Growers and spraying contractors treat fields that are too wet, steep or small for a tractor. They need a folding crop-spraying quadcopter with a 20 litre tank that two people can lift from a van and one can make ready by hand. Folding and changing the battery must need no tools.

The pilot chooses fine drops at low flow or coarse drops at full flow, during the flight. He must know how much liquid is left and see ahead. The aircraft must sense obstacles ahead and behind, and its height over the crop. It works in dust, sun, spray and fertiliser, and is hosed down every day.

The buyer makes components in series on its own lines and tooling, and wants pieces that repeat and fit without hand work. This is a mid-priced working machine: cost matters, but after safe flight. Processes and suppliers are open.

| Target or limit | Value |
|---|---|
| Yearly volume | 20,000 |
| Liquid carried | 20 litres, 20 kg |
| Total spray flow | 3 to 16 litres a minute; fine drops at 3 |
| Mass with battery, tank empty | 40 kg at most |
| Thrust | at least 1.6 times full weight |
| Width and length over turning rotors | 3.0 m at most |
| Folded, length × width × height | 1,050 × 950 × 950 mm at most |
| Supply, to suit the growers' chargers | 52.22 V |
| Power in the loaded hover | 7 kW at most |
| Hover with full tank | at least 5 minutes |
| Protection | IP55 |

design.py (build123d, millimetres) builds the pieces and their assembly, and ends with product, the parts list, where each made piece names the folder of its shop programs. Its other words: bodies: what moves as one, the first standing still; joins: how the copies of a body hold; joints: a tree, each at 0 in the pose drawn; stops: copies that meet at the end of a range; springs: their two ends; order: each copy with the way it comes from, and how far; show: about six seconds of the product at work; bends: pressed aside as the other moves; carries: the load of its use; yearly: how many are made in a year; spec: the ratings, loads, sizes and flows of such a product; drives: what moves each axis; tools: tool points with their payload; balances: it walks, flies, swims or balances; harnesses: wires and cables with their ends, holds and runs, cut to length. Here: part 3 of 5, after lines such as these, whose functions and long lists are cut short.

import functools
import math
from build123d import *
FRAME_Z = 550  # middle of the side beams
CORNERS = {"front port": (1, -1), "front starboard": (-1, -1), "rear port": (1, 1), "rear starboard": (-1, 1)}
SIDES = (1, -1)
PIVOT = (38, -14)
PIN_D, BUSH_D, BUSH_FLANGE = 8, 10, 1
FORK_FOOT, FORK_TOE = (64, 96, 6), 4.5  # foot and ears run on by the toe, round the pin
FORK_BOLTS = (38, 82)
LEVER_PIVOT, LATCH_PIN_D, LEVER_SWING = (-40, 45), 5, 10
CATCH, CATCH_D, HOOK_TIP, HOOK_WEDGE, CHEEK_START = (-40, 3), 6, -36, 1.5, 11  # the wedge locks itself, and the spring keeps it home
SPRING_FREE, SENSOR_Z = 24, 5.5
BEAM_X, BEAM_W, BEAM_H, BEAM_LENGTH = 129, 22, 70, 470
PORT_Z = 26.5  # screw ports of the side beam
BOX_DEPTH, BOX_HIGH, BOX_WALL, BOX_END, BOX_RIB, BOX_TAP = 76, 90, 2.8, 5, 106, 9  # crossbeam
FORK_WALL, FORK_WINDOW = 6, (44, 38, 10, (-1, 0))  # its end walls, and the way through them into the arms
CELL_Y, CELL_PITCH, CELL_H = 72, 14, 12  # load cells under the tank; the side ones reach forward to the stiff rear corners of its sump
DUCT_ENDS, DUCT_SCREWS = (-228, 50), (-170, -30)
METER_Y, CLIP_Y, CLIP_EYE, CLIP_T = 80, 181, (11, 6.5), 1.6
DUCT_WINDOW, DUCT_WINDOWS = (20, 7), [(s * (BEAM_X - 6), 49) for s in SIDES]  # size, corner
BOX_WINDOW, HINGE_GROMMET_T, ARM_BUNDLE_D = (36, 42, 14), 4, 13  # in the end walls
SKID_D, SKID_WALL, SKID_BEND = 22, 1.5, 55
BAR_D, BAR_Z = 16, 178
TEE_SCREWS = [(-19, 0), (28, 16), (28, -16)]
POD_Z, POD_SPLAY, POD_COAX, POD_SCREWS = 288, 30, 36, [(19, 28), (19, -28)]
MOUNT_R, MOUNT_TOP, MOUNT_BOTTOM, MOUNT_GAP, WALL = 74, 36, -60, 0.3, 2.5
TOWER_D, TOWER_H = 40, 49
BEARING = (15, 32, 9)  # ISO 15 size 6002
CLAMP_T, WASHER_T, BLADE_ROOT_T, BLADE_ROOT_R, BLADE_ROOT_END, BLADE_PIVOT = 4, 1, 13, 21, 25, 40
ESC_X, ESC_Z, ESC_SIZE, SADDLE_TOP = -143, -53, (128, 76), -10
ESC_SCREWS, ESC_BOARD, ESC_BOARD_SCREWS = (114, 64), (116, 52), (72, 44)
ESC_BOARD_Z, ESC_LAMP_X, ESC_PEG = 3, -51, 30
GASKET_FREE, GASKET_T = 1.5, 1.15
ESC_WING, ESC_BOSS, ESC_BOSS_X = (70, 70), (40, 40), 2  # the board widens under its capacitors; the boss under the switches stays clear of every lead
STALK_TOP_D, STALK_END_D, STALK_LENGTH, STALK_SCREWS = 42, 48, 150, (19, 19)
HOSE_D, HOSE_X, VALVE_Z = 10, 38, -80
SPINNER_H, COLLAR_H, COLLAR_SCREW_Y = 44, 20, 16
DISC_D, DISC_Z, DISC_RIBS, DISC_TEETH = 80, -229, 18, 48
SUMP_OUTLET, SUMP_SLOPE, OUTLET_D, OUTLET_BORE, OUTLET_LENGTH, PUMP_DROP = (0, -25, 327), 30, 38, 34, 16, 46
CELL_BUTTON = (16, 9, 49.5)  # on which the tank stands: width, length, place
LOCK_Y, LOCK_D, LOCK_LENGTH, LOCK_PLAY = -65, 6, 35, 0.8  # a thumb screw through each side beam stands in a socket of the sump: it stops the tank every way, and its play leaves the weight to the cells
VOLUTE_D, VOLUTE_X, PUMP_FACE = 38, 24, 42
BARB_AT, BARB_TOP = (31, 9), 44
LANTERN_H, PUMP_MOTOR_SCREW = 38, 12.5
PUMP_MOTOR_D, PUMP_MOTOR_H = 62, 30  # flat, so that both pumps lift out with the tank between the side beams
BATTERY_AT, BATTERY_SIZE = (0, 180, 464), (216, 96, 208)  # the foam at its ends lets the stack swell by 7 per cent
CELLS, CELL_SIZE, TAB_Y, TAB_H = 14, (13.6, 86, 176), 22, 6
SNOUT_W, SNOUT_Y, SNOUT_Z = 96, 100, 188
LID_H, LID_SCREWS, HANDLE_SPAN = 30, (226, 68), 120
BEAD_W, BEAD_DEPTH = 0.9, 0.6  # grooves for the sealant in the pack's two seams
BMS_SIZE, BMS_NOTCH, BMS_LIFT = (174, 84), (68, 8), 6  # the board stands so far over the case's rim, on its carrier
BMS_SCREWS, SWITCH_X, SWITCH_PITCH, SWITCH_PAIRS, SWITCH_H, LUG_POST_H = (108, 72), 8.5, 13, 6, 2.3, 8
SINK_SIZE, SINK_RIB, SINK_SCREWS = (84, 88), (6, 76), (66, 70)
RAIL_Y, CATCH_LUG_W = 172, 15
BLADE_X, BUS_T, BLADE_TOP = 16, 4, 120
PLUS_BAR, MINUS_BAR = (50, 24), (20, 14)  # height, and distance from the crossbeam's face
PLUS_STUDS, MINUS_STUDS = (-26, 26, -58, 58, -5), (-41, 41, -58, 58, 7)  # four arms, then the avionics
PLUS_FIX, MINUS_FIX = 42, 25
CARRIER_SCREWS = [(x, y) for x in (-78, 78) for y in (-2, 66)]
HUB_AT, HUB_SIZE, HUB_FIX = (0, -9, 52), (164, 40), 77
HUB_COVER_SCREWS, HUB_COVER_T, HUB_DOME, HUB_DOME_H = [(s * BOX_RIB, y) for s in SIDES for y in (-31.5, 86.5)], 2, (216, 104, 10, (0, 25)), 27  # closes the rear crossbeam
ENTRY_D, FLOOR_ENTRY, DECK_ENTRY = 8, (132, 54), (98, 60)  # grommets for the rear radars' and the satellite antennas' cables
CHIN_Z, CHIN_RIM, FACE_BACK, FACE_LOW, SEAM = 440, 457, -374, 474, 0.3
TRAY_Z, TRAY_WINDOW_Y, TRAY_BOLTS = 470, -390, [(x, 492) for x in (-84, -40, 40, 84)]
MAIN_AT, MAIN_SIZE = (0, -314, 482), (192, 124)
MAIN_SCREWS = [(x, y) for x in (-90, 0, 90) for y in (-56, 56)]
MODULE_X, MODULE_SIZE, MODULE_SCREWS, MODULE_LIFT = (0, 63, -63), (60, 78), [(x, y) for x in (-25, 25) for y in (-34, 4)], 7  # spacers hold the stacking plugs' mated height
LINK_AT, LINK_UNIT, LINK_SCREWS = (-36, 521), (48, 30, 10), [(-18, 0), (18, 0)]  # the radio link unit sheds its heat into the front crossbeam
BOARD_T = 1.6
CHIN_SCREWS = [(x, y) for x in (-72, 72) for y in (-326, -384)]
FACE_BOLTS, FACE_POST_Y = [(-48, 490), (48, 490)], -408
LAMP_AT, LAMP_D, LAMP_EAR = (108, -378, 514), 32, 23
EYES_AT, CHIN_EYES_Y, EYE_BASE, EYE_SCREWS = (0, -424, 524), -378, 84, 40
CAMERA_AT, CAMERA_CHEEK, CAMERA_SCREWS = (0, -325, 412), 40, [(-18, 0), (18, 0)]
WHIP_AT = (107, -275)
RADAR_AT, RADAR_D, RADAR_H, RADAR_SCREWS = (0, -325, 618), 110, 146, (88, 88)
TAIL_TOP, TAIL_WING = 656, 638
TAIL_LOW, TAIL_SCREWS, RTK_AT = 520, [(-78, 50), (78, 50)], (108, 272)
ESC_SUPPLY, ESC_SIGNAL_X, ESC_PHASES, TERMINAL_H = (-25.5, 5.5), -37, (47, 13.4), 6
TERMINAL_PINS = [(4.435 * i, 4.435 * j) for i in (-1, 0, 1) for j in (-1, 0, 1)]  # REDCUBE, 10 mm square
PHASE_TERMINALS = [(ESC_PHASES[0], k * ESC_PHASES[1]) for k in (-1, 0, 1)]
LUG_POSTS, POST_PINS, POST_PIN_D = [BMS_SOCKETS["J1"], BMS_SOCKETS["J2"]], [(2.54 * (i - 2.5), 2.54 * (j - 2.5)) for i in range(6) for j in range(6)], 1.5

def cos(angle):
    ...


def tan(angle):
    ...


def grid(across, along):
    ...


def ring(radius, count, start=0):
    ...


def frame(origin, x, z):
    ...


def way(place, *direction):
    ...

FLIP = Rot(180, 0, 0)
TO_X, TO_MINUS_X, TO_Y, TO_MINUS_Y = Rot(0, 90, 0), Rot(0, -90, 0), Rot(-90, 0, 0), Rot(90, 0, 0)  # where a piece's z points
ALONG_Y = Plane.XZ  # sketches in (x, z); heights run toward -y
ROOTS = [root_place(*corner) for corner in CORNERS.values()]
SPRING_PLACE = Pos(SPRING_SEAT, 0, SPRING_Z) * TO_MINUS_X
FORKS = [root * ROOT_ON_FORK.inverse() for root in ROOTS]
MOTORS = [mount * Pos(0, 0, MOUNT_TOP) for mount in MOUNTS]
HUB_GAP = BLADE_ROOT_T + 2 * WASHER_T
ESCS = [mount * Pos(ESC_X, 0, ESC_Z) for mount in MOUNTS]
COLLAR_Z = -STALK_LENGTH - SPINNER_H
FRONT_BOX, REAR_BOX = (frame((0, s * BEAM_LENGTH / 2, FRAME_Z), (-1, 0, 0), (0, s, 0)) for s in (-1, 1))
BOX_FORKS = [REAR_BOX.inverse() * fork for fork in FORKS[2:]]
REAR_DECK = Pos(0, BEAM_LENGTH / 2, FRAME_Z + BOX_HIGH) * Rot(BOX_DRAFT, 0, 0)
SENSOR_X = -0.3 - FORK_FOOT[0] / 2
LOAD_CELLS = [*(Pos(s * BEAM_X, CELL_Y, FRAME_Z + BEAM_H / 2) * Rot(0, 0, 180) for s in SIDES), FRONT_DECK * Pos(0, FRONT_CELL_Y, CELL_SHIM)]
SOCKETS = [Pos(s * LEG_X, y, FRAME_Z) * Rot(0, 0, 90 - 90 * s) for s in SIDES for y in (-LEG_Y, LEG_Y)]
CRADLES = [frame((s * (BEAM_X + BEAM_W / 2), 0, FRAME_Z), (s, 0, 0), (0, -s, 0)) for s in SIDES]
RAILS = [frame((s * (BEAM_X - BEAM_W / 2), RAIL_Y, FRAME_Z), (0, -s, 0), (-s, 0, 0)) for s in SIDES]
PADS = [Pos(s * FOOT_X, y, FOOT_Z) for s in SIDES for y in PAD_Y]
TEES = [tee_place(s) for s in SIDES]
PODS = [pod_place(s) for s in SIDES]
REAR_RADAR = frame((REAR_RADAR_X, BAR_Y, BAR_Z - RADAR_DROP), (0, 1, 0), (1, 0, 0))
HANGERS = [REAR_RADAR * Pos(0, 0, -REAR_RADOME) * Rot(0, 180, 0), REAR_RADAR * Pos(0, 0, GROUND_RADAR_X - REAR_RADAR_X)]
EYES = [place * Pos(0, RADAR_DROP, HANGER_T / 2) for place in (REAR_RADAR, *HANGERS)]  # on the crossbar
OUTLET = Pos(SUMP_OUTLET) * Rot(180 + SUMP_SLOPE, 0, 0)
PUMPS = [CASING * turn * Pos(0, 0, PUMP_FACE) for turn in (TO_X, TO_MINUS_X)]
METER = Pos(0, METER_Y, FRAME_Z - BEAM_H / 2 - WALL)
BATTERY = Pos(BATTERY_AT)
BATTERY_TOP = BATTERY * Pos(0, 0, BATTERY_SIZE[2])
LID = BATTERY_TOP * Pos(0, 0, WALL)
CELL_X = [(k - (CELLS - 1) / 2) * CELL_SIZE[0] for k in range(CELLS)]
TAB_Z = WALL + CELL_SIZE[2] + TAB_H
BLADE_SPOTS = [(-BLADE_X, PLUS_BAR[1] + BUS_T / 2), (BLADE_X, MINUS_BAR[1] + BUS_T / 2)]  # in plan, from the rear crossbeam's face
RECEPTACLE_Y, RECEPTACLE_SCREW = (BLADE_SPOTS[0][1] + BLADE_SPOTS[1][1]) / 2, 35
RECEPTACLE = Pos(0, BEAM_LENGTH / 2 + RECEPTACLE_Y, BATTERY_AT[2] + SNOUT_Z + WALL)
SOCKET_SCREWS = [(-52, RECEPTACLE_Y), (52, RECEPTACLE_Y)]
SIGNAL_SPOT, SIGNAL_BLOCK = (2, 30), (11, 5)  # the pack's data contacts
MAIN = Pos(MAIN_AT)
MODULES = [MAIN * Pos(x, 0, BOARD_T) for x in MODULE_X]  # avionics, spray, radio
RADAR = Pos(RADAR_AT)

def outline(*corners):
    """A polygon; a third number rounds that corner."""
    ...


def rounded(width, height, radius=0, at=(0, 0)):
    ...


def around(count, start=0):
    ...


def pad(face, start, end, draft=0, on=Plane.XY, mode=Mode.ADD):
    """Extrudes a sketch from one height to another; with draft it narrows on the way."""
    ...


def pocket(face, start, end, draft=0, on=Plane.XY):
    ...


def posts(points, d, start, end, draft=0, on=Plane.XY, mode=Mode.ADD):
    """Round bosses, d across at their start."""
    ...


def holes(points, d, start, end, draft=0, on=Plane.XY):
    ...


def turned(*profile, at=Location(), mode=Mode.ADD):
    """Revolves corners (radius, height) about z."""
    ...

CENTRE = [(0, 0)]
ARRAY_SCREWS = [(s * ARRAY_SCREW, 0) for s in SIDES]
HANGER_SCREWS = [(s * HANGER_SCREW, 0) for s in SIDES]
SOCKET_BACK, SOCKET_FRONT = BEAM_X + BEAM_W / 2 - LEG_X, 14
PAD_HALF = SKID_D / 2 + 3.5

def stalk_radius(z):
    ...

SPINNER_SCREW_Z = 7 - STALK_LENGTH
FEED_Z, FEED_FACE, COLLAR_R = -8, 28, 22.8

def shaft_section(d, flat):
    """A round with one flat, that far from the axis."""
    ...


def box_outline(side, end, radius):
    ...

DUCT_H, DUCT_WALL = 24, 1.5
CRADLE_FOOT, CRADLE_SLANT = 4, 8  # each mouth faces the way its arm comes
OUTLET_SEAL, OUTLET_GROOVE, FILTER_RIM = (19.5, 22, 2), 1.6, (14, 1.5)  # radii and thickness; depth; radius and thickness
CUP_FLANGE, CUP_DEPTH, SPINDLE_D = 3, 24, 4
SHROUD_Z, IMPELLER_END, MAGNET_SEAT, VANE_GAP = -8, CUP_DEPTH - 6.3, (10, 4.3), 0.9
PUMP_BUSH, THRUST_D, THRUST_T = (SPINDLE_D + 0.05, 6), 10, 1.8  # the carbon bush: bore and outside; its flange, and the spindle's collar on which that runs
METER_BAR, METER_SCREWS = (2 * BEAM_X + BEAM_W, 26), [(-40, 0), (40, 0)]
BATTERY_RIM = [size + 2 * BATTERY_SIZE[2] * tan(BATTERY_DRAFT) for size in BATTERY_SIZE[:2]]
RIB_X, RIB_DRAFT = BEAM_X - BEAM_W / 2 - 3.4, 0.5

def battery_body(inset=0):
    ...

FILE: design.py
def make_battery_case():
    side, high, plug = BATTERY_SIZE[0] / 2, BATTERY_SIZE[2], BATTERY.inverse() * RECEPTACLE
    with BuildPart() as case:
        add(battery_body())
        for s in SIDES:
            for y in (-7, 7):  # guide ribs
                pad(outline(*((s * x, RAIL_Y - BATTERY_AT[1] + y + v) for x, v in ((side - 1, -2), (RIB_X, -2), (RIB_X, 2), (side - 1, 2)))), high, 56, RIB_DRAFT)
            with BuildPart():  # the lug for the catch, with its ramp
                pad(outline((s * side, high), (s * (RIB_X + 2.8), high), (s * (RIB_X + 2.7), high - 2), (s * (RIB_X - 1), high - 12), (s * side, high - 12)), -50, 50, on=ALONG_Y)
                pad(rounded(300, CATCH_LUG_W, at=(0, RAIL_Y - BATTERY_AT[1])), high, high - 12, 1, mode=Mode.INTERSECT)
                pocket(rounded(300, CATCH_LUG_W - 6, at=(0, RAIL_Y - BATTERY_AT[1])), high - 3, high - 12, -1)
        posts(grid(*LID_SCREWS), 8.5, high, high - 14, 1)
        add(battery_body(WALL), mode=Mode.SUBTRACT)
        holes(grid(*LID_SCREWS), 2.9, high, high - 12, 0.55)
        for x, y in BLADE_SPOTS:
            pocket(rounded(17, 6, 1, (x, y - RECEPTACLE_Y)), 0, -WALL, on=plug)
        pocket(rounded(SIGNAL_BLOCK[0] + 2, SIGNAL_BLOCK[1] + 2, 1, (SIGNAL_SPOT[0], SIGNAL_SPOT[1] - RECEPTACLE_Y)), 0, -WALL, on=plug)
        holes(ring(RECEPTACLE_SCREW, 2), 3.4, 0, -WALL, on=plug)
    return case.part


def lid_body(inset=0):
    with BuildPart() as body:
        pad(rounded(BATTERY_RIM[0] - 1 - 2 * inset, BATTERY_RIM[1] - 2 * inset, 7 - inset), 0, LID_H - inset, 2)
        pad(rounded(SNOUT_W - 2 * inset, SNOUT_Y - 2 * inset, 7 - inset, (0, SNOUT_Y / 2)), 0, LID_H - 3 - inset, 2)
        fillet(body.edges().group_by(Axis.Z)[-1], 4 - inset)
    return body.part


BUTTON_AT = (-62, 28)


def make_battery_lid():
    with BuildPart() as lid:
        add(lid_body())
        posts(grid(*LID_SCREWS), 10, 0, 3)
        add(lid_body(WALL), mode=Mode.SUBTRACT)
        holes(grid(*LID_SCREWS), 3.8, 0, 3)
        holes(ring(HANDLE_SPAN / 2, 2), 5.5, LID_H - WALL, LID_H)
        holes([BUTTON_AT], 12.2, LID_H - WALL, LID_H)
        pocket(rounded(2 * SWITCH_X + SINK_RIB[0] + 5, SINK_RIB[1] + 4, 3), LID_H - WALL, LID_H)
        holes(grid(*SINK_SCREWS), 3.4, LID_H - WALL, LID_H)
    return lid.part


SWITCH_PAD = (2 * SWITCH_X + 10, SINK_RIB[1] + 2, 1.5)
SINK_DROP = WALL + LID_H - BMS_LIFT - BOARD_T - SWITCH_H - 0.75 * SWITCH_PAD[2]


def make_battery_heat_sink(cast=False):
    """Bedded in sealant on the lid, in the rotors' wash; two ribs reach down to the main switches."""
    with BuildPart() as sink:
        pad(rounded(*SINK_SIZE, 5), 0, WALL, 1.5)
        for x in range(-24, 25, 8):
            pad(rounded(2.6, SINK_SIZE[1] - 6, 1.1, (x, 0)), WALL - 0.5, WALL + 6, 4)
        pad(rounded(2.6, SINK_SCREWS[1] - 16, 1.1, (SINK_SCREWS[0] / 2, 0)), WALL - 0.5, WALL + 6, 4, around(2))
        posts(grid(*SINK_SCREWS), 8, WALL - 0.5, WALL + 7, 4)
        pad(rounded(*SINK_RIB, 2, (SWITCH_X, 0)), -SINK_DROP, 0, -1.1, around(2))
        if not cast:
            holes(grid(*SINK_SCREWS), 3, 0, 6.3)
            holes(grid(*SINK_SCREWS), 2.5, 6.3, 7.4)
    return sink.part


def make_switch_pad():
    with BuildPart() as sheet:
        pad(rounded(*SWITCH_PAD[:2], 3), 0, SWITCH_PAD[2])
    return sheet.part


def bead_groove():
    """Runs all round the pack, along the middle of its wall."""
    with BuildSketch() as groove:
        for inset, mode in (((WALL - BEAD_W) / 2, Mode.ADD), ((WALL + BEAD_W) / 2, Mode.SUBTRACT)):
            add([rounded(BATTERY_RIM[0] - 2 * inset, BATTERY_RIM[1] - 2 * inset, 7 - inset), rounded(SNOUT_W - 2 * inset, SNOUT_Y - 2 * inset, 7 - inset, (0, SNOUT_Y / 2))], mode=mode)
    return groove.face()


def make_board_carrier():
    """A deck between case and lid: it bears the management board and shields it from the cells' tabs. A bead of sealant in each face seals it to both."""
    with BuildPart() as carrier:
        pad(rounded(*BATTERY_RIM, 7), 0, WALL)
        pad(rounded(SNOUT_W, SNOUT_Y, 7, (0, SNOUT_Y / 2)), 0, WALL)
        posts(grid(*LID_SCREWS), 10, 0, WALL)
        posts(grid(*BMS_SCREWS), 6.4, WALL, BMS_LIFT, 1)
        posts(grid(*BMS_SCREWS), 6.4, 0, -3, 1)
        pad(rounded(1.8, BMS_SIZE[1], 0.8, (SWITCH_X, 0)), WALL, BMS_LIFT, 1, around(2))  # under the switches
        pocket(rounded(SNOUT_W - 2 * WALL, 51, 4.5, (0, SNOUT_Y - WALL - 25.5)), 0, WALL)  # receptacle
        pocket(rounded(30, 20, 6, (CELL_X[-1] - 2, TAB_Y)), 0, WALL)  # minus lead
        pocket(rounded(14, 48, 6, (-96, 0)), 0, WALL)  # sense leads
        pocket(bead_groove(), 0, BEAD_DEPTH, 10)
        pocket(bead_groove(), WALL, WALL - BEAD_DEPTH, 10)
        holes(grid(*LID_SCREWS), 3.8, 0, WALL)
        holes(grid(*BMS_SCREWS), 2.4, BMS_LIFT, -3, 0.55)
    return carrier.part


HANDLE_H, HANDLE_FOOT = 44, 4


def make_battery_handle(moulded=False):
    """An I-section bow, drawn lying."""
    half = HANDLE_SPAN / 2
    with BuildPart() as handle:
        for s in SIDES:
            pad(outline((-half - 12, 0), (-half + 10, 0), (-half + 12, HANDLE_H - 11, 5), (half - 12, HANDLE_H - 11, 5), (half - 10, 0), (half + 12, 0), (half + 6, HANDLE_H, 12), (-half - 6, HANDLE_H, 12)), 0, s * 9, 0.5)
        for s in SIDES:
            pocket(outline((-half - 8, HANDLE_FOOT), (-half + 7, HANDLE_FOOT), (-half + 9, HANDLE_H - 8, 7), (half - 9, HANDLE_H - 8, 7), (half - 7, HANDLE_FOOT), (half + 8, HANDLE_FOOT), (half + 3.5, HANDLE_H - 3, 9), (-half - 3.5, HANDLE_H - 3, 9)), s * 1.4, s * 10, -0.5)
            pocket(rounded(8.2, 11, at=(s * half, HANDLE_FOOT + 5.5)), -2, 2)  # holds the nut by its flats
        if not moulded:
            holes([(s * half, 0) for s in SIDES], 5.5, 1, -HANDLE_FOOT - 1, on=ALONG_Y)
    return handle.part


RAIL_BARB, RAIL_SEAT = BATTERY_AT[2] + BATTERY_SIZE[2] - FRAME_Z + 0.4, 2


def make_battery_catch():
    """One at each side: a foot that bears the pack, a channel that tapers with its ribs, and a springy finger whose window snaps over its lug, so that a lift cannot pry it off.
    The thumbs spread both fingers while the hands lift the handle."""
    floor, top = BATTERY_AT[2] - FRAME_Z, 68
    shrunk = lambda y: (RAIL_BARB - y) * tan(RIB_DRAFT) - 0.1  # of the ribs at that height, less their play
    with BuildPart() as rail:
        pad(outline((-20, floor - 20, 2), (20, floor - 20, 2), (20, floor + 4, 4), (13, floor + 30, 4), (13, RAIL_BARB + 26, 5), (-13, RAIL_BARB + 26, 5), (-13, floor + 30, 4), (-20, floor + 4, 4)), 0, 3)
        for s in SIDES:
            pad(outline((s * (9 - shrunk(-30)), -30), (s * 9.6, floor - 1), (s * 12.2, floor - 1), (s * 11.6, top + 6), (s * 10.4, top + 6), (s * (9 - shrunk(top)), top)), 2, 7.6, 0.6)
            pad(outline((-20, 2), (20, 2), (20, 3), (16, 3.4 + shrunk(16)), (-20, 3.4 + shrunk(-20))), s * 5, s * 9, on=Plane.YZ)
        with BuildPart():
            pad(outline((floor + 0.08, 2), (floor - 0.16, 26), (floor - 3, 26), (floor - 19, 2)), -20, 20, on=Plane.YZ)
            pad(rounded(38, 400), 2, 26, 0.6, mode=Mode.INTERSECT)
            for s in SIDES:
                pocket(rounded(15, 30, at=(s * 8.7, floor - 18.5)), 2, 26, -0.6)
        pocket(rounded(CATCH_LUG_W + 0.6, 14, 0.3, (0, RAIL_BARB - 7)), 0, 3)
        holes([(0, s * PORT_Z) for s in SIDES], 4.5, 0, 3)
        holes([(0, s * PORT_Z) for s in SIDES], 8.2, RAIL_SEAT, 3, -2)
    return rail.part


def bus_outline(plus):
    x, y = (BLADE_X, PLUS_BAR[0]) if plus else (-BLADE_X, MINUS_BAR[0])
    return outline((-67, y - 9, 3), (67, y - 9, 3), (67, y + 9, 3), (x + 7, y + 9, 3), (x + 7, BLADE_TOP, 3), (x - 7, BLADE_TOP, 3), (x - 7, y + 9, 3), (-67, y + 9, 3))


def bus_holes(plus):
    """The tapped terminal holes, and the two fixing holes."""
    y, studs, fix = (PLUS_BAR[0], PLUS_STUDS, PLUS_FIX) if plus else (MINUS_BAR[0], MINUS_STUDS, MINUS_FIX)
    return [(x, y) for x in studs], [(s * fix, y) for s in SIDES]


def bus_bar(plus):
    studs, fixings = bus_holes(plus)
    with BuildPart() as bar:
        pad(bus_outline(plus), 0, BUS_T)
        holes(studs, 4, 0, BUS_T)
        holes(fixings, 3.8, 0, BUS_T)
    return bar.part


def make_plus_bar():
    return bus_bar(True)


def make_minus_bar():
    return bus_bar(False)


HUB_SCREW_SPOTS = [(s * HUB_FIX, HUB_AT[1] - 12) for s in SIDES]


def make_bus_carrier():
    with BuildPart() as carrier:
        pad(rounded(172, 104, 8, (0, 22)), BOX_WALL, BOX_WALL + 2)
        for points, top in ((bus_holes(True)[1], PLUS_BAR[1]), (bus_holes(False)[1], MINUS_BAR[1])):
            posts(points, 7.5, top, BOX_WALL + 1, -0.6)
            holes(points, 2.85, top, BOX_WALL + 1.4, 0.55)
        posts(CARRIER_SCREWS, 7.5, 14, BOX_WALL + 1, -1)
        holes(CARRIER_SCREWS, 2.75, BOX_WALL, 14, -0.55)
        for x, y in HUB_SCREW_SPOTS:  # hollow towers for the hub board
            turned((5, BOX_WALL), (7, BOX_WALL), (3.2, HUB_AT[2]), (1.15, HUB_AT[2]), (1.15, HUB_AT[2] - 8), (2, HUB_AT[2] - 8), at=Pos(x, y))
            holes([(x, y)], 10, BOX_WALL, BOX_WALL + 2.5, 4.2)
        pad(rounded(70, 1.4, 0.6, (0, HUB_AT[1] - HUB_SIZE[1] / 2 + 2)), HUB_AT[2], BOX_WALL + 1, -0.55)  # bears its edge while plugs are pushed in
    return carrier.part


def hub_cover_rim():
    return box_outline(-0.8, 2.1, 4)


def make_hub_cover():
    """With the grommets it keeps spray and wash water from the bus bars and the hub board."""
    wide, high, corner, middle = HUB_DOME
    with BuildPart() as cover:
        pad(hub_cover_rim(), 0, HUB_COVER_T, 20)
        pad(rounded(*HUB_DOME), 0, HUB_DOME_H, 2)
        fillet(cover.edges().group_by(Axis.Z)[-1], 3 + HUB_COVER_T)
        with BuildPart(mode=Mode.SUBTRACT) as room:
            pad(rounded(wide - 2 * HUB_COVER_T, high - 2 * HUB_COVER_T, corner - HUB_COVER_T, middle), 0, HUB_DOME_H - HUB_COVER_T, 2)
            fillet(room.edges().group_by(Axis.Z)[-1], 3)
        holes(HUB_COVER_SCREWS, 3.4, 0, HUB_COVER_T)
    return cover.part


def make_hub_gasket():
    with BuildPart() as gasket:
        pad(hub_cover_rim(), 0, GASKET_FREE)
        pocket(box_outline(8, 10, 4), 0, GASKET_FREE)
        holes(HUB_COVER_SCREWS, 3.2, 0, GASKET_FREE)
    return gasket.part


SOCKET_GAP = 0.5  # the pack stands on the feet of its catches, not on the socket
SOCKET_H = BATTERY_AT[2] + SNOUT_Z - FRAME_Z - BOX_HIGH - SOCKET_GAP
SOCKET_CAP = Pos(REAR_DECK.position)


def make_socket_cap():
    """Insulates the blades where they leave the crossbeam, and carries the data contacts. Silicone seals it to the deck and round the blades."""
    deck = SOCKET_CAP.inverse() * REAR_DECK
    with BuildPart() as cap:
        pad(rounded(118, 38, 6, (0, RECEPTACLE_Y)), 0, WALL, on=deck)
        pad(rounded(60, 36, 5, (0, RECEPTACLE_Y)), 1, SOCKET_H, 2)
        pocket(rounded(55, 31, 2.5, (0, RECEPTACLE_Y)), -1, SOCKET_H - WALL, 2)
        for blade_spot in BLADE_SPOTS:
            pad(rounded(18.4, BUS_T + 4.4, 2.5, blade_spot), SOCKET_H - 1, -5, 0.6)
            pocket(rounded(14.6, BUS_T + 0.6, 0.2, blade_spot), SOCKET_H, -5, -0.6)
        pocket(rounded(SIGNAL_BLOCK[0] + 0.1, SIGNAL_BLOCK[1] + 0.1, 1, SIGNAL_SPOT), SOCKET_H - WALL, SOCKET_H)
        holes(SOCKET_SCREWS, 4.5, -1, 4)
    return cap.part


LINK_SIZE = (CELL_SIZE[0] + 8, 24, 1)


def make_cell_link():
    """Joins two cells, and moves with them; a loose wire tells the management board their voltage."""
    with BuildPart() as link:
        pad(rounded(*LINK_SIZE[:2], 2), 0, LINK_SIZE[2])
    return link.part


FOAM_SIZE = (170, 80, 12)


def make_cell_foam():
    with BuildPart() as foam:
        pad(rounded(*FOAM_SIZE[:2], 4), 0, FOAM_SIZE[2])
    return foam.part


# ---------------------------------------------------------------- electronics

TRAY_BACK = -BEAM_LENGTH / 2 - BOX_WALL
MODULE_SPOTS = [(x + u, v) for x in MODULE_X for u, v in MODULE_SCREWS]


def make_nose_frame():
    top = TRAY_Z + WALL
    with BuildPart() as tray:
        pad(outline((-101, TRAY_BACK), (-101, -382, 6), (-62, FACE_POST_Y), (62, FACE_POST_Y), (101, -382, 6), (101, TRAY_BACK)), TRAY_Z, top)
        pad(outline((TRAY_BACK, TRAY_Z), (TRAY_BACK, 502), (TRAY_BACK - 3.2, 502), (TRAY_BACK - 3.5, TRAY_Z)), -100, 100, on=Plane.YZ)
        for s in SIDES:
            with BuildPart():  # side cheeks
                pad(rounded(3, 140, at=(s * 99.3, TRAY_BACK - 70.5)), TRAY_Z + 1, 502, 0.7)
                pad(outline((TRAY_BACK, TRAY_Z), (TRAY_BACK, 502), (-380, 477), (-380, TRAY_Z)), -110, 110, on=Plane.YZ, mode=Mode.INTERSECT)
        for x, z in FACE_BOLTS:
            with BuildPart():  # ears for the front cover
                pad(outline((x - 11, TRAY_Z), (x + 11, TRAY_Z), (x + 7, z + 8, 4), (x - 7, z + 8, 4)), -FACE_POST_Y - 7, -FACE_POST_Y, on=ALONG_Y)
                pad(outline((FACE_POST_Y, TRAY_Z), (FACE_POST_Y, 502), (FACE_POST_Y + 6, 502), (FACE_POST_Y + 6.4, TRAY_Z)), -100, 100, on=Plane.YZ, mode=Mode.INTERSECT)
        posts(MAIN_SCREWS + MODULE_SPOTS, 6.2, 0, top - MAIN_AT[2] - 1, -1, MAIN)
        holes(MAIN_SCREWS + MODULE_SPOTS, 2.4, 0, top - MAIN_AT[2] - 0.5, 0.55, MAIN)
        posts(CHIN_SCREWS, 7.4, top - 1, top + 5, 1)
        holes(CHIN_SCREWS, 2.8, TRAY_Z, top + 5)
        pocket(rounded(44, 16, 6, (0, TRAY_WINDOW_Y)), TRAY_Z, top, -2)  # camera cables
        holes(TRAY_BOLTS, 5.5, -TRAY_BACK, 4 - TRAY_BACK, on=ALONG_Y)
        holes(FACE_BOLTS, 5, -FACE_POST_Y - 7, -FACE_POST_Y, on=ALONG_Y)
        for x, z in FACE_BOLTS:
            pocket(rounded(14, 11, 2, (x, z - 11.5)), -FACE_POST_Y, -FACE_POST_Y - 3.6, 2, ALONG_Y)
    return tray.part


MODULE_BAY = (58, 46, 4, (0, -15))  # the sealed part of a module: size, corner, middle
MODULE_ROOM = [(-20, -35), (20, -35), (20, -29, 2), (26, -29), (26, -1), (20, -1, 2), (20, 5), (-20, 5), (-20, -1, 2), (-26, -1), (-26, -29), (-20, -29, 2)]
MODULE_LID = 7


def make_module_gasket():
    free = MODULE_LIFT + 1
    with BuildPart() as gasket:
        pad(rounded(*MODULE_BAY), 0, free)
        pocket(outline(*MODULE_ROOM), 0, free)
        holes(MODULE_SCREWS, 5, 0, free)
    return gasket.part


def make_module_cover(cast=False):
    with BuildPart() as cover:
        pad(rounded(*MODULE_BAY), 0, MODULE_LID, 2)
        pocket(outline(*MODULE_ROOM), 0, MODULE_LID - 2, 4.5)
        for x in range(-18, 19, 6):
            pad(rounded(2.4, 42, 1, (x, MODULE_BAY[3][1])), MODULE_LID - 0.5, MODULE_LID + 6, 4)
            fillet(cover.edges(Select.NEW), 0.6)
        if not cast:
            holes(MODULE_SCREWS, 3.4, 0, MODULE_LID)
    return cover.part


BRACKET_T, BRACKET_W, BRACKET_BACK, BRACKET_TAIL, GIMBAL_SCREW = 3, 30, -26, 12, 8


def make_camera_bracket():
    top = CHIN_Z - CAMERA_AT[2]
    with BuildPart() as bracket:
        pad(outline((BRACKET_BACK, top), (CAMERA_CHEEK + BRACKET_T, top, 2 * BRACKET_T), (CAMERA_CHEEK + BRACKET_T, -BRACKET_TAIL), (CAMERA_CHEEK, -BRACKET_TAIL), (CAMERA_CHEEK, top - BRACKET_T, BRACKET_T), (BRACKET_BACK, top - BRACKET_T)),
            -BRACKET_W / 2, BRACKET_W / 2, on=ALONG_Y)
        holes(CAMERA_SCREWS, 3, top - BRACKET_T, top)
        holes(ring(GIMBAL_SCREW, 2), 3.4, CAMERA_CHEEK, CAMERA_CHEEK + BRACKET_T, on=Plane.YZ)
    return bracket.part


def controller_gasket_face():
    with BuildSketch() as face:
        RectangleRounded(ESC_SIZE[0], ESC_SIZE[1], 7)
        RectangleRounded(ESC_SIZE[0] - 8, 54, 2, mode=Mode.SUBTRACT)
        RectangleRounded(102, ESC_SIZE[1] - 8, 2, mode=Mode.SUBTRACT)
        with Locations(grid(*ESC_SCREWS)):
            Circle(2.2, mode=Mode.SUBTRACT)
    return face.face()


def make_controller_gasket():
    with BuildPart() as gasket:
        pad(controller_gasket_face(), 0, GASKET_FREE)
    return gasket.part


THERMAL_PAD = (ESC_BOSS[0] + 2, ESC_BOSS[1] + 2, 1)  # overhangs the boss all round


def make_thermal_pad():
    with BuildPart() as sheet:
        pad(rounded(*THERMAL_PAD[:2], 3), 0, THERMAL_PAD[2])
    return sheet.part


def board(size, screws):
    with BuildPart() as laminate:
        pad(rounded(*size, 2), 0, BOARD_T)
        holes(screws, 3.2, 0, BOARD_T)
    return laminate.part


def make_controller_board():
    (x, y), (u, v) = ((length / 2, width / 2) for length, width in (ESC_BOARD, ESC_WING))
    half = [(u, -v, 2), (u + v - y, -y, 2), (x, -y, 2), (x, y, 2), (u + v - y, y, 2), (u, v, 2)]
    with BuildPart() as laminate:
        pad(outline(*half, *((-a, -b, r) for a, b, r in half)), 0, BOARD_T)
        holes(grid(*ESC_BOARD_SCREWS), 3.2, 0, BOARD_T)
        holes([(ESC_SUPPLY[0], s * ESC_SUPPLY[1]) for s in SIDES], 4.4, 0, BOARD_T)
        holes(TERMINAL_PINS, 1.85, 0, BOARD_T, on=[Pos(point) for point in PHASE_TERMINALS])
    return laminate.part


def make_distribution_board():
    return board(MAIN_SIZE, MAIN_SCREWS + MODULE_SPOTS)


def make_avionics_board():
    return board(MODULE_SIZE, MODULE_SCREWS)


def make_spray_board():
    return board(MODULE_SIZE, MODULE_SCREWS)


def make_radio_board():
    return board(MODULE_SIZE, MODULE_SCREWS)


HUB_HOLES = [(x, y - HUB_AT[1]) for x, y in HUB_SCREW_SPOTS]


def make_hub_board():
    return board(HUB_SIZE, HUB_HOLES)


def make_battery_board():
    x, y = BMS_SIZE[0] / 2, BMS_SIZE[1] / 2
    with BuildPart() as laminate:
        pad(outline((x, -y, 2), (x, BMS_NOTCH[1], 2), (*BMS_NOTCH, 2), (BMS_NOTCH[0], y, 2), (-x, y, 2), (-x, -y, 2)), 0, BOARD_T)
        holes(grid(*BMS_SCREWS), 3.2, 0, BOARD_T)
        holes(POST_PINS, POST_PIN_D, 0, BOARD_T, on=[Pos(point) for point in LUG_POSTS])
    return laminate.part


# ---------------------------------------------------------------- standard parts

def hexagon(across, start, end, mode=Mode.ADD):
    pad(outline(*ring(across / 2 / cos(30), 6)), start, end, mode=mode)


@functools.cache
def standard(name):
    """A screw, nut or washer, by its designation."""
    kind, size = name.split()
    d, length = (*map(float, size.lstrip("M").split("x")), 0)[:2]
    shank = [(d / 2, 0), (d / 2, 0.12 * d - length), (0.38 * d, -length), (0, -length)]
    with BuildPart() as part:
        if kind == "ISO4762":
            head, key = {3: (5.5, 2.5), 4: (7, 3), 5: (8.5, 4), 6: (10, 5)}[d]
            turned((0, d), (head / 2 - 0.08 * d, d), (head / 2, 0.9 * d), (head / 2, 0), *shank)
            hexagon(key, d, 0.45 * d, Mode.SUBTRACT)
        elif kind == "ISO7380":
            head, key = {3: (5.7, 2), 4: (7.6, 2.5), 5: (9.5, 3), 6: (10.5, 4)}[d]
            turned((0, 0.55 * d), (0.4 * d, 0.55 * d), (0.45 * head, 0.22 * d), (head / 2, 0.08 * d), (head / 2, 0), *shank)
            hexagon(key, 0.55 * d, 0.2 * d, Mode.SUBTRACT)
        elif kind == "TAPPING":
            turned((0, 0.83 * d), (0.62 * d, 0.83 * d), (0.945 * d, 0.48 * d), (0.945 * d, 0), (d / 2, 0), (d / 2, 0.8 * d - length), (0.1 * d, -length), (0, -length))
            hexagon(0.7 * d, 0.83 * d, 0.38 * d, Mode.SUBTRACT)
        elif kind == "ISO4026":
            turned((0, 0), *shank)
            hexagon(d / 2, 0, -0.6 * d, Mode.SUBTRACT)
        elif kind == "ISO7089":
            bore, outside, thick = {4: (4.3, 9, 0.8), 5: (5.3, 10, 1), 6: (6.4, 12, 1.6), 8: (8.4, 16, 1.6)}[d]
            add(sleeve(bore, outside, thick))
        else:
            across, high, overall = {"ISO10511": {4: (7, 3.2, 5), 5: (8, 4.7, 6.2), 6: (10, 5.2, 7), 8: (13, 6.8, 9.2)}, "ISO4035": {6: (10, 3.2, 3.2), 12: (18, 6, 6)}}[kind][d]
            hexagon(across, 0, high)
            posts(CENTRE, 0.9 * across, 0, overall)
            holes(CENTRE, d, 0, overall)
    return part.part


def sleeve(bore, outside, length):
    with BuildPart() as part:
        turned((bore / 2, 0), (outside / 2, 0), (outside / 2, length), (bore / 2, length))
    return part.part


def make_hinge_bush():
    with BuildPart() as bush:
        turned((PIN_D / 2, BUSH_FLANGE), (7.5, BUSH_FLANGE), (7.5, 0), (BUSH_D / 2, 0), (BUSH_D / 2, -6.5), (PIN_D / 2, -6.5))
    return bush.part


def clip(bore, outside, thick, gap):
    with BuildPart() as part:
        add(sleeve(bore, outside, thick))
        pocket(rounded(gap, outside, at=(0, -outside / 2)), 0, thick)
    return part.part


def dowel(d, length):
    with BuildPart() as pin:
        posts(CENTRE, d, 0, length)
        chamfer(pin.edges().filter_by(GeomType.CIRCLE), 0.4)
    return pin.part

def make_cable_grommet():  # its membrane, which closes on the cable, is drawn open
    r, wall = ENTRY_D / 2, 2.4
    with BuildPart() as grommet:
        turned((2, 1.2), (r + 1.5, 1.2, 0.6), (r + 1.5, 0), (r + 0.3, 0), (r + 0.3, -wall), (r + 1.2, -wall), (r - 0.5, -wall - 1.4), (2, -wall - 1.4))
    return grommet.part


def make_hose_clip():
    with BuildPart() as band:
        posts([CLIP_EYE], 2 * CLIP_EYE[1], -6, 6)
        pad(outline((-6, 0), (CLIP_EYE[0] - 1, 0), (CLIP_EYE[0] - 1, CLIP_T), (-6, CLIP_T)), -6, 6)
        holes([CLIP_EYE], HOSE_D, -6, 6)
        holes(CENTRE, 4.3, 0, -CLIP_T, on=ALONG_Y)
    return band.part


def make_outlet_filter():  # the mesh in its windows is not drawn
    with BuildPart() as thimble:
        turned((8.5, FILTER_RIM[1]), (FILTER_RIM[0] + 0.13, FILTER_RIM[1]), (FILTER_RIM[0] + 0.23, 0), (10, 0), (10, -50, 2), (0, -50), (0, -48.5), (8.5, -48.5))
        pocket(rounded(9, 24), -3, -46, on=[Location(), Rot(0, 0, 90)])
    return thimble.part


def make_tank_lock_screw():
    r = LOCK_D / 2
    with BuildPart() as screw:
        turned((0, -LOCK_LENGTH), (r - 0.5, -LOCK_LENGTH), (r, 0.5 - LOCK_LENGTH), (r, 0), (12, 0, 0.5), (12, 5, 0.5), (0, 5))
        holes(ring(12.5, 24), 2, 0, 5)
    return screw.part


def make_phase_terminal():
    with BuildPart() as block:
        pad(rounded(10, 10), 0, TERMINAL_H)
        holes(CENTRE, 4, 0.6, TERMINAL_H)
        posts(TERMINAL_PINS, 1.1, 0, -BOARD_T - 0.4)
    return block.part


def make_lug_post():
    with BuildPart() as block:
        pad(rounded(16, 16), 0, LUG_POST_H)
        holes(CENTRE, 6, 0.6, LUG_POST_H)
        posts(POST_PINS, POST_PIN_D + 0.04, 0, -BOARD_T - 1)  # square pins, whose corners cut into the holes' plating; drawn round
    return block.part


def make_leg_plug():
    bore = SKID_D / 2 - SKID_WALL
    with BuildPart() as plug:
        turned((0, 2), (SKID_D / 2, 2, 1.5), (SKID_D / 2, 0), (bore + 0.03, 0), (bore + 0.03, -4), (bore - 1, -5), (bore - 2, -5), (bore - 2, 0), (0, 0))
    return plug.part


def make_nose_insert():
    with BuildPart() as insert:
        turned((2, 0), (2.5, 0), (2.5, -6), (2, -6))
    return insert.part


def make_pump_seal():
    with BuildPart() as seal:
        Torus(21, 1)
    return seal.part


def make_pump_spindle():
    """The two spindles butt in the middle of the casing, so neither can leave its cup."""
    r, rim, face = SPINDLE_D / 2, THRUST_D / 2, SHROUD_Z - THRUST_T - 0.2
    with BuildPart() as spindle:
        turned((0, CUP_DEPTH), (r, CUP_DEPTH), (r, face), (rim, face), (rim, face - THRUST_T), (r, face - THRUST_T), (r, 0.25 - PUMP_FACE), (0, 0.25 - PUMP_FACE))
    return spindle.part


def make_impeller_bush():
    with BuildPart() as bush:
        posts(CENTRE, THRUST_D, SHROUD_Z - THRUST_T, SHROUD_Z)
        posts(CENTRE, PUMP_BUSH[1], SHROUD_Z, IMPELLER_END)
        holes(CENTRE, PUMP_BUSH[0], SHROUD_Z - THRUST_T, IMPELLER_END)
    return bush.part


def make_impeller_magnet():
    with BuildPart() as magnet:
        posts(CENTRE, 20, 0, 13.5)
        pocket(shaft_section(*MAGNET_SEAT), 0, 13.5, 0.55)
    return magnet.part


# ---------------------------------------------------------------- bought units

def make_pump_motor():
    r, high = PUMP_MOTOR_D / 2, PUMP_MOTOR_H
    with BuildPart() as motor:
        turned((2.55, -2), (5.9, -2), (5.9, 0), (r, 0, 2), (r, high, 4), (0, high), (0, high - 6), (2.55, high - 6))
        for z in (3, 7):
            turned((r - 1.5, z), (r + 1, z), (r + 1, z + 2), (r - 1.5, z + 2), mode=Mode.SUBTRACT)
        holes(ring(PUMP_MOTOR_SCREW, 2), 3, 0, 7)
    return motor.part


def make_pump_rotor():
    with BuildPart() as rotor:
        posts(CENTRE, 5, -6, PUMP_MOTOR_H - 6.1)
        pad(shaft_section(5, 2), -13.5, -6)
    return rotor.part


def make_atomizer_motor():
    r = STALK_END_D / 2
    with BuildPart() as motor:
        turned((0, 13), (r - WALL - 0.4, 13), (r - WALL - 0.1, 0), (r, 0), (r, -20), (r - 0.6, -20.5), (r, -21), (r, -SPINNER_H, 1), (4.05, -SPINNER_H), (4.05, -4), (0, -4))
        for s in SIDES:
            holes([(0, SPINNER_SCREW_Z + STALK_LENGTH)], 3, s * 14, s * r, on=ALONG_Y)
        holes(ring(COLLAR_SCREW_Y, 2, 90), 3, -SPINNER_H, 7 - SPINNER_H)
    return motor.part


def make_atomizer_rotor():
    with BuildPart() as rotor:
        posts(CENTRE, 8, -STALK_LENGTH - 4.1, DISC_Z + 9)
        posts(CENTRE, 15, COLLAR_Z - 1, COLLAR_Z - 2)  # slinger
        pad(shaft_section(5, 2), DISC_Z + 0.3, DISC_Z + 9)
        holes(CENTRE, 3, DISC_Z, DISC_Z + 10)
    return rotor.part


VALVE_REACH = 32


def make_spray_valve():
    back = WALL - stalk_radius(VALVE_Z) + 0.45
    with BuildPart() as valve:
        posts(CENTRE, 20, -16, HOSE_X, on=Plane.YZ)
        posts(CENTRE, 8, back, -16, on=Plane.YZ)
        turned((0, -VALVE_REACH), (4, -VALVE_REACH), (7, -26), (7, -18), (12, -16), (12, 16), (7, 18), (7, 26), (4, VALVE_REACH), (0, VALVE_REACH), at=Pos(HOSE_X, 0))
        holes([(HOSE_X, 0)], 6, -VALVE_REACH, VALVE_REACH)
        holes(CENTRE, 4, back, back + 10, on=Plane.YZ)
    return valve.part


ELBOW_TOP = 26


def make_feed_elbow():
    with BuildPart() as elbow:
        turned((0, 17), (4.1, 17), (5, 19.6), (4.5, 19.6), (4.5, FEED_FACE), (0, FEED_FACE), at=TO_X)
        posts(CENTRE, 12, FEED_FACE, HOSE_X, on=Plane.YZ)
        turned((0, -7), (6.5, -7, 3), (6.5, ELBOW_TOP - 4), (4, ELBOW_TOP), (0, ELBOW_TOP), at=Pos(HOSE_X, 0))
        holes(CENTRE, 6, 17, HOSE_X, on=Plane.YZ)
        holes([(HOSE_X, 0)], 6.4, -3.5, ELBOW_TOP)
    return elbow.part


METER_IN, METER_OUT = (BARB_AT[0], -56), (68, -30)


def make_flow_meter():
    with BuildPart() as meter:
        pad(rounded(104, 40, 6), 0, -42)
        for s in SIDES:
            posts([(s * METER_IN[0], 0)], 9, -42, METER_IN[1])
            posts([(0, METER_OUT[1])], 9, s * 50, s * METER_OUT[0], on=Plane.YZ)
            holes([(s * METER_IN[0], 0)], 6.4, METER_OUT[1] + 4, METER_IN[1])
            holes([(0, METER_OUT[1])], 6, s * METER_IN[0], s * METER_OUT[0], on=Plane.YZ)
        holes(METER_SCREWS, 4, 0, -10)
    return meter.part


def make_level_sensor():
    with BuildPart() as sensor:
        turned((0, 14), (6, 9), (6, 0), (7, 0), (7, -14), (0, -14))
        hexagon(17, 0, -5)
    return sensor.part


def make_vent_valve():
    """Its skirt lies under the cap: it lets air in as the tank drains, and shuts against slosh."""
    with BuildPart() as valve:
        turned((0, 2), (9.5, 3.4), (9.5, 4), (2, 4), (2, 7), (2.6, 7), (1.5, 9), (0, 9))
    return valve.part


def make_load_cell():
    with BuildPart() as cell:
        pad(outline((-13, 0), (13, 0), (13, 1.5), (54, 1.5), (54, 8), (-13, 8)), -8, 8, on=Plane.YZ)
        pad(rounded(*CELL_BUTTON[:2], 1, (0, CELL_BUTTON[2])), 8, CELL_H)
        holes([(24, 4.75), (30, 4.75)], 4, -8, 8, on=Plane.YZ)
        holes([(0, s * CELL_PITCH / 2) for s in SIDES], 4.5, 0, 8)
    return cell.part


def make_latch_sensor():
    with BuildPart() as sensor:
        pad(rounded(8, 22, 1.5), 0, 5)
        holes(CENTRE, 3.2, 0, 5)
    return sensor.part


def make_cell():
    thick, wide, high = CELL_SIZE
    with BuildPart() as cell:
        pad(rounded(thick, wide, 3), 0, high)
        for s in SIDES:  # folded tabs
            pad(rounded(0.8, 28, at=(0, s * TAB_Y)), high, high + TAB_H)
            pad(rounded(7, 28, at=(0, s * TAB_Y)), high + TAB_H - 0.8, high + TAB_H)
    return cell.part


FUSE_Y, FUSE_H = TAB_Y + 5, 22


def make_battery_fuse():
    """Stands on the first cell's plus tab."""
    with BuildPart() as fuse:
        pad(rounded(7, 12), 0, 1)
        pad(rounded(1, 12), 0, FUSE_H)
        pad(rounded(8, 14, 1), 2, FUSE_H - 11)
    return fuse.part


RECEPTACLE_H = 20


def make_battery_receptacle():
    with BuildPart() as plug:
        pad(rounded(80, 26, 3), 0, RECEPTACLE_H)
        for x, y in BLADE_SPOTS:
            pocket(rounded(16, BUS_T, at=(x, y - RECEPTACLE_Y)), 0, 17)
        pad(rounded(2, 12, at=(BLADE_X + 1, -6)), RECEPTACLE_H, RECEPTACLE_H + 16)  # weld tab of the minus pole
        holes(ring(RECEPTACLE_SCREW, 2), 3, 0, 8)
    return plug.part


def make_signal_contacts():  # its four sprung pins are drawn pressed flush
    with BuildPart() as block:
        pad(rounded(*SIGNAL_BLOCK, 1), -WALL, SOCKET_GAP + WALL)
        pad(rounded(SIGNAL_BLOCK[0] + 3, SIGNAL_BLOCK[1] + 3, 1), -WALL, -WALL - 2)
    return block.part


def make_cell_thermistor():
    with BuildPart() as probe:
        pad(rounded(8, 5, 1), 0, 2.5)
    return probe.part


def make_power_button():
    with BuildPart() as button:
        turned((0, 2.5), (4.5, 2.5), (4.5, 1.5), (7, 1.5), (7.5, 0), (6, 0), (6, -10), (0, -10))
    return button.part


SCAN_DRIVE_H, SCAN_SHAFT = 24, 12


def radar_drive(foot):
    """The fixed part of a radar: scan motor and rotary coupler."""
    with BuildPart() as drive:
        turned((0, 0), (foot / 2, 0), (foot / 2, 11), (19, 13), (19, SCAN_DRIVE_H), (SCAN_SHAFT / 2 + 0.05, SCAN_DRIVE_H), (SCAN_SHAFT / 2 + 0.05, 6), (0, 6))
        holes(ARRAY_SCREWS, 4, 0, 9)
    return drive.part


def radar_array(width, length):
    """The antenna panel, which turns under the radome."""
    with BuildPart() as array:
        posts(CENTRE, SCAN_SHAFT, 6.1, 32)
        pad(rounded(width, 16, 3), 30, length)
    return array.part


def make_link_unit():
    with BuildPart() as unit:
        pad(rounded(*LINK_UNIT[:2], 3), 0, LINK_UNIT[2])
        holes(LINK_SCREWS, 3, 0, 7)
    return unit.part


def make_feed_fuse():
    """Its tab lies under a terminal screw of the plus bar."""
    with BuildPart() as fuse:
        pad(rounded(10, 18, 2, (0, 4)), 0, 1)
        pad(rounded(12, 16, 2, (0, 18)), 0, 9)
        holes(CENTRE, 4.3, 0, 1)
    return fuse.part


def make_ground_radar():
    with BuildPart() as radar:
        pad(rounded(56, 72, 8, (0, 2)), 0, -28)
        fillet(radar.edges().group_by(Axis.Z)[0], 4)
        holes(HANGER_SCREWS, 4, 0, -9)
    return radar.part


STEREO_T = 6


def make_stereo_camera():
    with BuildPart() as camera:
        pad(rounded(EYE_BASE + 24, 24, 6), 0, -STEREO_T)
        for s in SIDES:
            turned((0, -10), (10, -10), (10, 0), (8, 0), (8, 12), (6, 12), (5.5, 11), (0, 12.5), at=Pos(s * EYE_BASE / 2, 0))
        holes(ring(EYE_SCREWS / 2, 2), 3.2, 0, -STEREO_T)
    return camera.part


def make_spotlight():
    with BuildPart() as lamp:
        turned((0, -12), (13, -12), (LAMP_D / 2, -3), (LAMP_D / 2, 10), (14, 10), (13, 8), (0, 11))
        pad(rounded(10, 2 * LAMP_EAR + 9, 4), 0, -3)
        holes(ring(LAMP_EAR, 2, 90), 3.2, 0, -3)
    return lamp.part


def make_gimbal_motor():
    with BuildPart() as motor:
        turned((4.05, 24.5), (14, 24.5), (14, CAMERA_CHEEK), (0, CAMERA_CHEEK), (0, 36), (4.05, 36), at=TO_X)
        holes(ring(GIMBAL_SCREW, 2), 3, CAMERA_CHEEK, CAMERA_CHEEK - 8, on=Plane.YZ)
    return motor.part


def make_pilot_camera():
    with BuildPart() as camera:
        turned((0, -28), (22, -28, 7), (22, 24, 4), (4, 24), (4, 35.9), (0, 35.9), at=TO_X)
        turned((0, 0), (13, 0), (12, 25), (9, 25), (8, 23), (0, 24.5), at=TO_MINUS_Y)
    return camera.part


def make_whip_antenna():
    with BuildPart() as whip:
        turned((0, 9), (3, 9), (3, 0), (7, 0), (6.5, -18), (5, -22), (4, -95, 3), (0, -95))
    return whip.part


def make_satellite_antenna():
    with BuildPart() as antenna:
        turned((0, -8), (3, -8), (3, 0), (23, 0), (22, 5), (19, 7), (17.5, 46, 6), (0, 46))
    return antenna.part


def make_leg_antenna():
    with BuildPart() as antenna:
        pad(rounded(16, 40, 1, (POD_COAX, 0)), -2, 13)
    return antenna.part


# ---------------------------------------------------------------- fasteners

def at(places, points=CENTRE, z=0, turn=Location()):
    """The same points on each of several places."""
    return [place * Pos(x, y, z) * turn for place in places for x, y in points]


WORLD = [Location()]
FRONT_WALL = [ALONG_Y.location]
BEAMS = [Pos(s * BEAM_X, 0, FRAME_Z) for s in SIDES]
GROMMETS = [frame((sx * BEAM_X, sy * BEAM_LENGTH / 2, FRAME_Z), (-sy, 0, 0), (0, sy, 0)) for sx, sy in CORNERS.values()]
POD_HALVES = PODS + at(PODS, turn=FLIP)
EDGE_GROMMETS, BLANK_GROMMETS = at([FRONT_BOX], DUCT_WINDOWS), at([REAR_BOX], DUCT_WINDOWS)
HINGE_GROMMETS = [REAR_BOX * frame(fork.position + (s * FORK_WALL / 2, 0, -2), way(fork, 0, 0, 1).cross(Vector(0, 0, 1)), way(fork, 0, 0, 1)) * Pos(0, 0, -HINGE_GROMMET_T / 2)
                  for s, fork in zip(SIDES, BOX_FORKS)]
HOSE_CLIPS = [frame((s * BEAM_X, CLIP_Y, FRAME_Z + BEAM_H / 2), (s, 0, 0), (0, -s, 0)) for s in SIDES]
PINS = [root * Pos(PIVOT[0], 0, PIVOT[1]) * (TO_Y if way(root, 0, 1, 0).Z > 0 else TO_MINUS_Y) for root in ROOTS]  # heads up
LEVER_PINS = [root * Pos(LEVER_PIVOT[0], 0, LEVER_PIVOT[1]) * TO_MINUS_Y for root in ROOTS]
CATCH_PINS = [root * Pos(CATCH[0], 0, CATCH[1]) * TO_MINUS_Y for root in ROOTS]
LATCH_SPRINGS = [root * SPRING_PLACE for root in ROOTS]
LATCH_SENSORS = [fork * Pos(SENSOR_X, 0, SENSOR_Z) * TO_MINUS_X for fork in FORKS]
BEARING_SEATS = [motor * Pos(0, 0, z) for motor in MOTORS for z in (0, TOWER_H - BEARING[2])]
ESC_BOARDS = at(ESCS, z=ESC_BOARD_Z)
MODULE_BOARDS = at(MODULES, z=MODULE_LIFT)
HUB_BOARD = REAR_BOX * Pos(HUB_AT)
HUB_COVER = REAR_BOX * Pos(0, 0, BOX_DEPTH + GASKET_T)
FEED_FUSE = REAR_BOX * Pos(PLUS_STUDS[4], PLUS_BAR[0], PLUS_BAR[1] + BUS_T)
BMS = BATTERY_TOP * Pos(0, 0, BMS_LIFT)
PHASE_POSTS, PACK_POSTS = at(ESC_BOARDS, PHASE_TERMINALS, BOARD_T), at([BMS], LUG_POSTS, BOARD_T)
OUTLET_CLIPS = [OUTLET * Pos(0, 0, OUTLET_LENGTH) * Rot(0, 0, turn) * Rot(90, 0, 0) for turn in (0, 180)]
SINK = LID * Pos(0, 0, LID_H)
PROBED_CELLS = (7, 3)
PROBES = [BATTERY * Pos(CELL_X[k], 0, WALL + CELL_SIZE[2]) for k in PROBED_CELLS]
SIGNAL_CONTACTS = SOCKET_CAP * Pos(*SIGNAL_SPOT, SOCKET_H)
FUSE_PLACE = BATTERY * Pos(CELL_X[0], FUSE_Y, TAB_Z)
CAMERA = Pos(CAMERA_AT)
WHIPS = [Pos(s * WHIP_AT[0], WHIP_AT[1], CHIN_Z) for s in SIDES]
RTKS = [Pos(s * RTK_AT[0], RTK_AT[1], TAIL_TOP) for s in SIDES]
REAR_ARRAY = REAR_RADAR * Pos(0, 0, 48 - WALL) * FLIP
PUMP_MOTORS = at(PUMPS, z=CUP_FLANGE + LANTERN_H)
HUB_TOP = 2 * CLAMP_T + HUB_GAP
BLADE_BOLTS, STRAP_SPOTS = ring(BLADE_PIVOT, 2), [(ESC_X + s * ESC_SCREWS[0] / 2, 0) for s in SIDES]
LEG_BOLTS = [socket * Pos(0, 0, s * PORT_Z) * TO_X for socket in SOCKETS for s in SIDES]
CRADLE_BOLTS = [cradle * Pos(0, s * PORT_Z) * TO_X for cradle in CRADLES for s in SIDES]

# Screws in tapped metal have a locking patch (DIN 267-28), terminal screws a toothed head; their names leave this out
FASTENERS = {
    "Beam screw": ("ISO4762 M6x25", at([FRONT_BOX, REAR_BOX], grid(2 * BEAM_X, 2 * PORT_Z), BOX_END)),
    "Leg bolt": ("ISO7380 M5x60", at(LEG_BOLTS, z=SOCKET_BACK - BEAM_W, turn=FLIP)),
    "Leg nut": ("ISO10511 M5", at(LEG_BOLTS, z=SOCKET_FRONT)),
    "Cradle bolt": ("ISO7380 M5x35", at(CRADLE_BOLTS, z=-BEAM_W, turn=FLIP)),
    "Cradle nut": ("ISO10511 M5", at(CRADLE_BOLTS, z=CRADLE_FOOT)),
    "Pad bolt": ("ISO7380 M4x35", at(at(PADS, turn=TO_X), z=PAD_HALF)),
    "Pad nut": ("ISO10511 M4", at(at(PADS, turn=TO_MINUS_X), z=PAD_HALF)),
    "Tee screw": ("ISO7380 M4x14", at(TEES, TEE_SCREWS, MOUNT_GAP + 3)),
    "Tee nut": ("ISO10511 M4", at(TEES, TEE_SCREWS, -MOUNT_GAP - 3, FLIP)),
    "Pod screw": ("ISO7380 M4x14", at(POD_HALVES, POD_SCREWS[:1], MOUNT_GAP + 3)),
    "Pod nut": ("ISO10511 M4", at(POD_HALVES, POD_SCREWS[1:], MOUNT_GAP + 3)),
    "Hanger bolt": ("ISO7380 M4x30", at(at(EYES, turn=TO_X), z=BAR_D / 2 + 3.46)),
    "Hanger nut": ("ISO10511 M4", at(at(EYES, turn=TO_MINUS_X), z=BAR_D / 2 + 3.46)),
    "Rear radome screw": ("TAPPING 3.5x13", at(HANGERS[:1], HANGER_SCREWS, 3)),
    "Ground radar screw": ("ISO7380 M4x10", at(HANGERS[1:], HANGER_SCREWS, 3)),
    "Array screw": ("ISO7380 M4x10", at([RADAR, REAR_ARRAY], ARRAY_SCREWS, -WALL, FLIP)),
    "Radome screw": ("TAPPING 3.5x13", at([RADAR], grid(*RADAR_SCREWS), WALL)),
    "Duct screw": ("ISO7380 M4x8", at(BEAMS, [(0, y) for y in DUCT_SCREWS], -BEAM_H / 2 - DUCT_WALL, FLIP)),
    "Hose clip screw": ("ISO7380 M4x8", at(BEAMS, [(0, CLIP_Y)], BEAM_H / 2 + CLIP_T)),
    "Meter bar screw": ("ISO7380 M4x8", at([METER], ring(BEAM_X, 2), 0, FLIP)),
    "Meter screw": ("ISO7380 M4x10", at([METER], METER_SCREWS, WALL)),
    "Load cell screw": ("ISO7380 M4x14", at(LOAD_CELLS, ring(CELL_PITCH / 2, 2, 90), 8)),
    "Rail bolt": ("ISO7380 M4x30", at(RAILS, ring(PORT_Z, 2, 90), RAIL_SEAT)),
    "Rail nut": ("ISO10511 M4", at(RAILS, ring(PORT_Z, 2, 90), -BEAM_W, FLIP)),
    "Fork bolt": ("ISO4762 M5x20", at(FORKS, grid(*FORK_BOLTS), FORK_FOOT[2])),
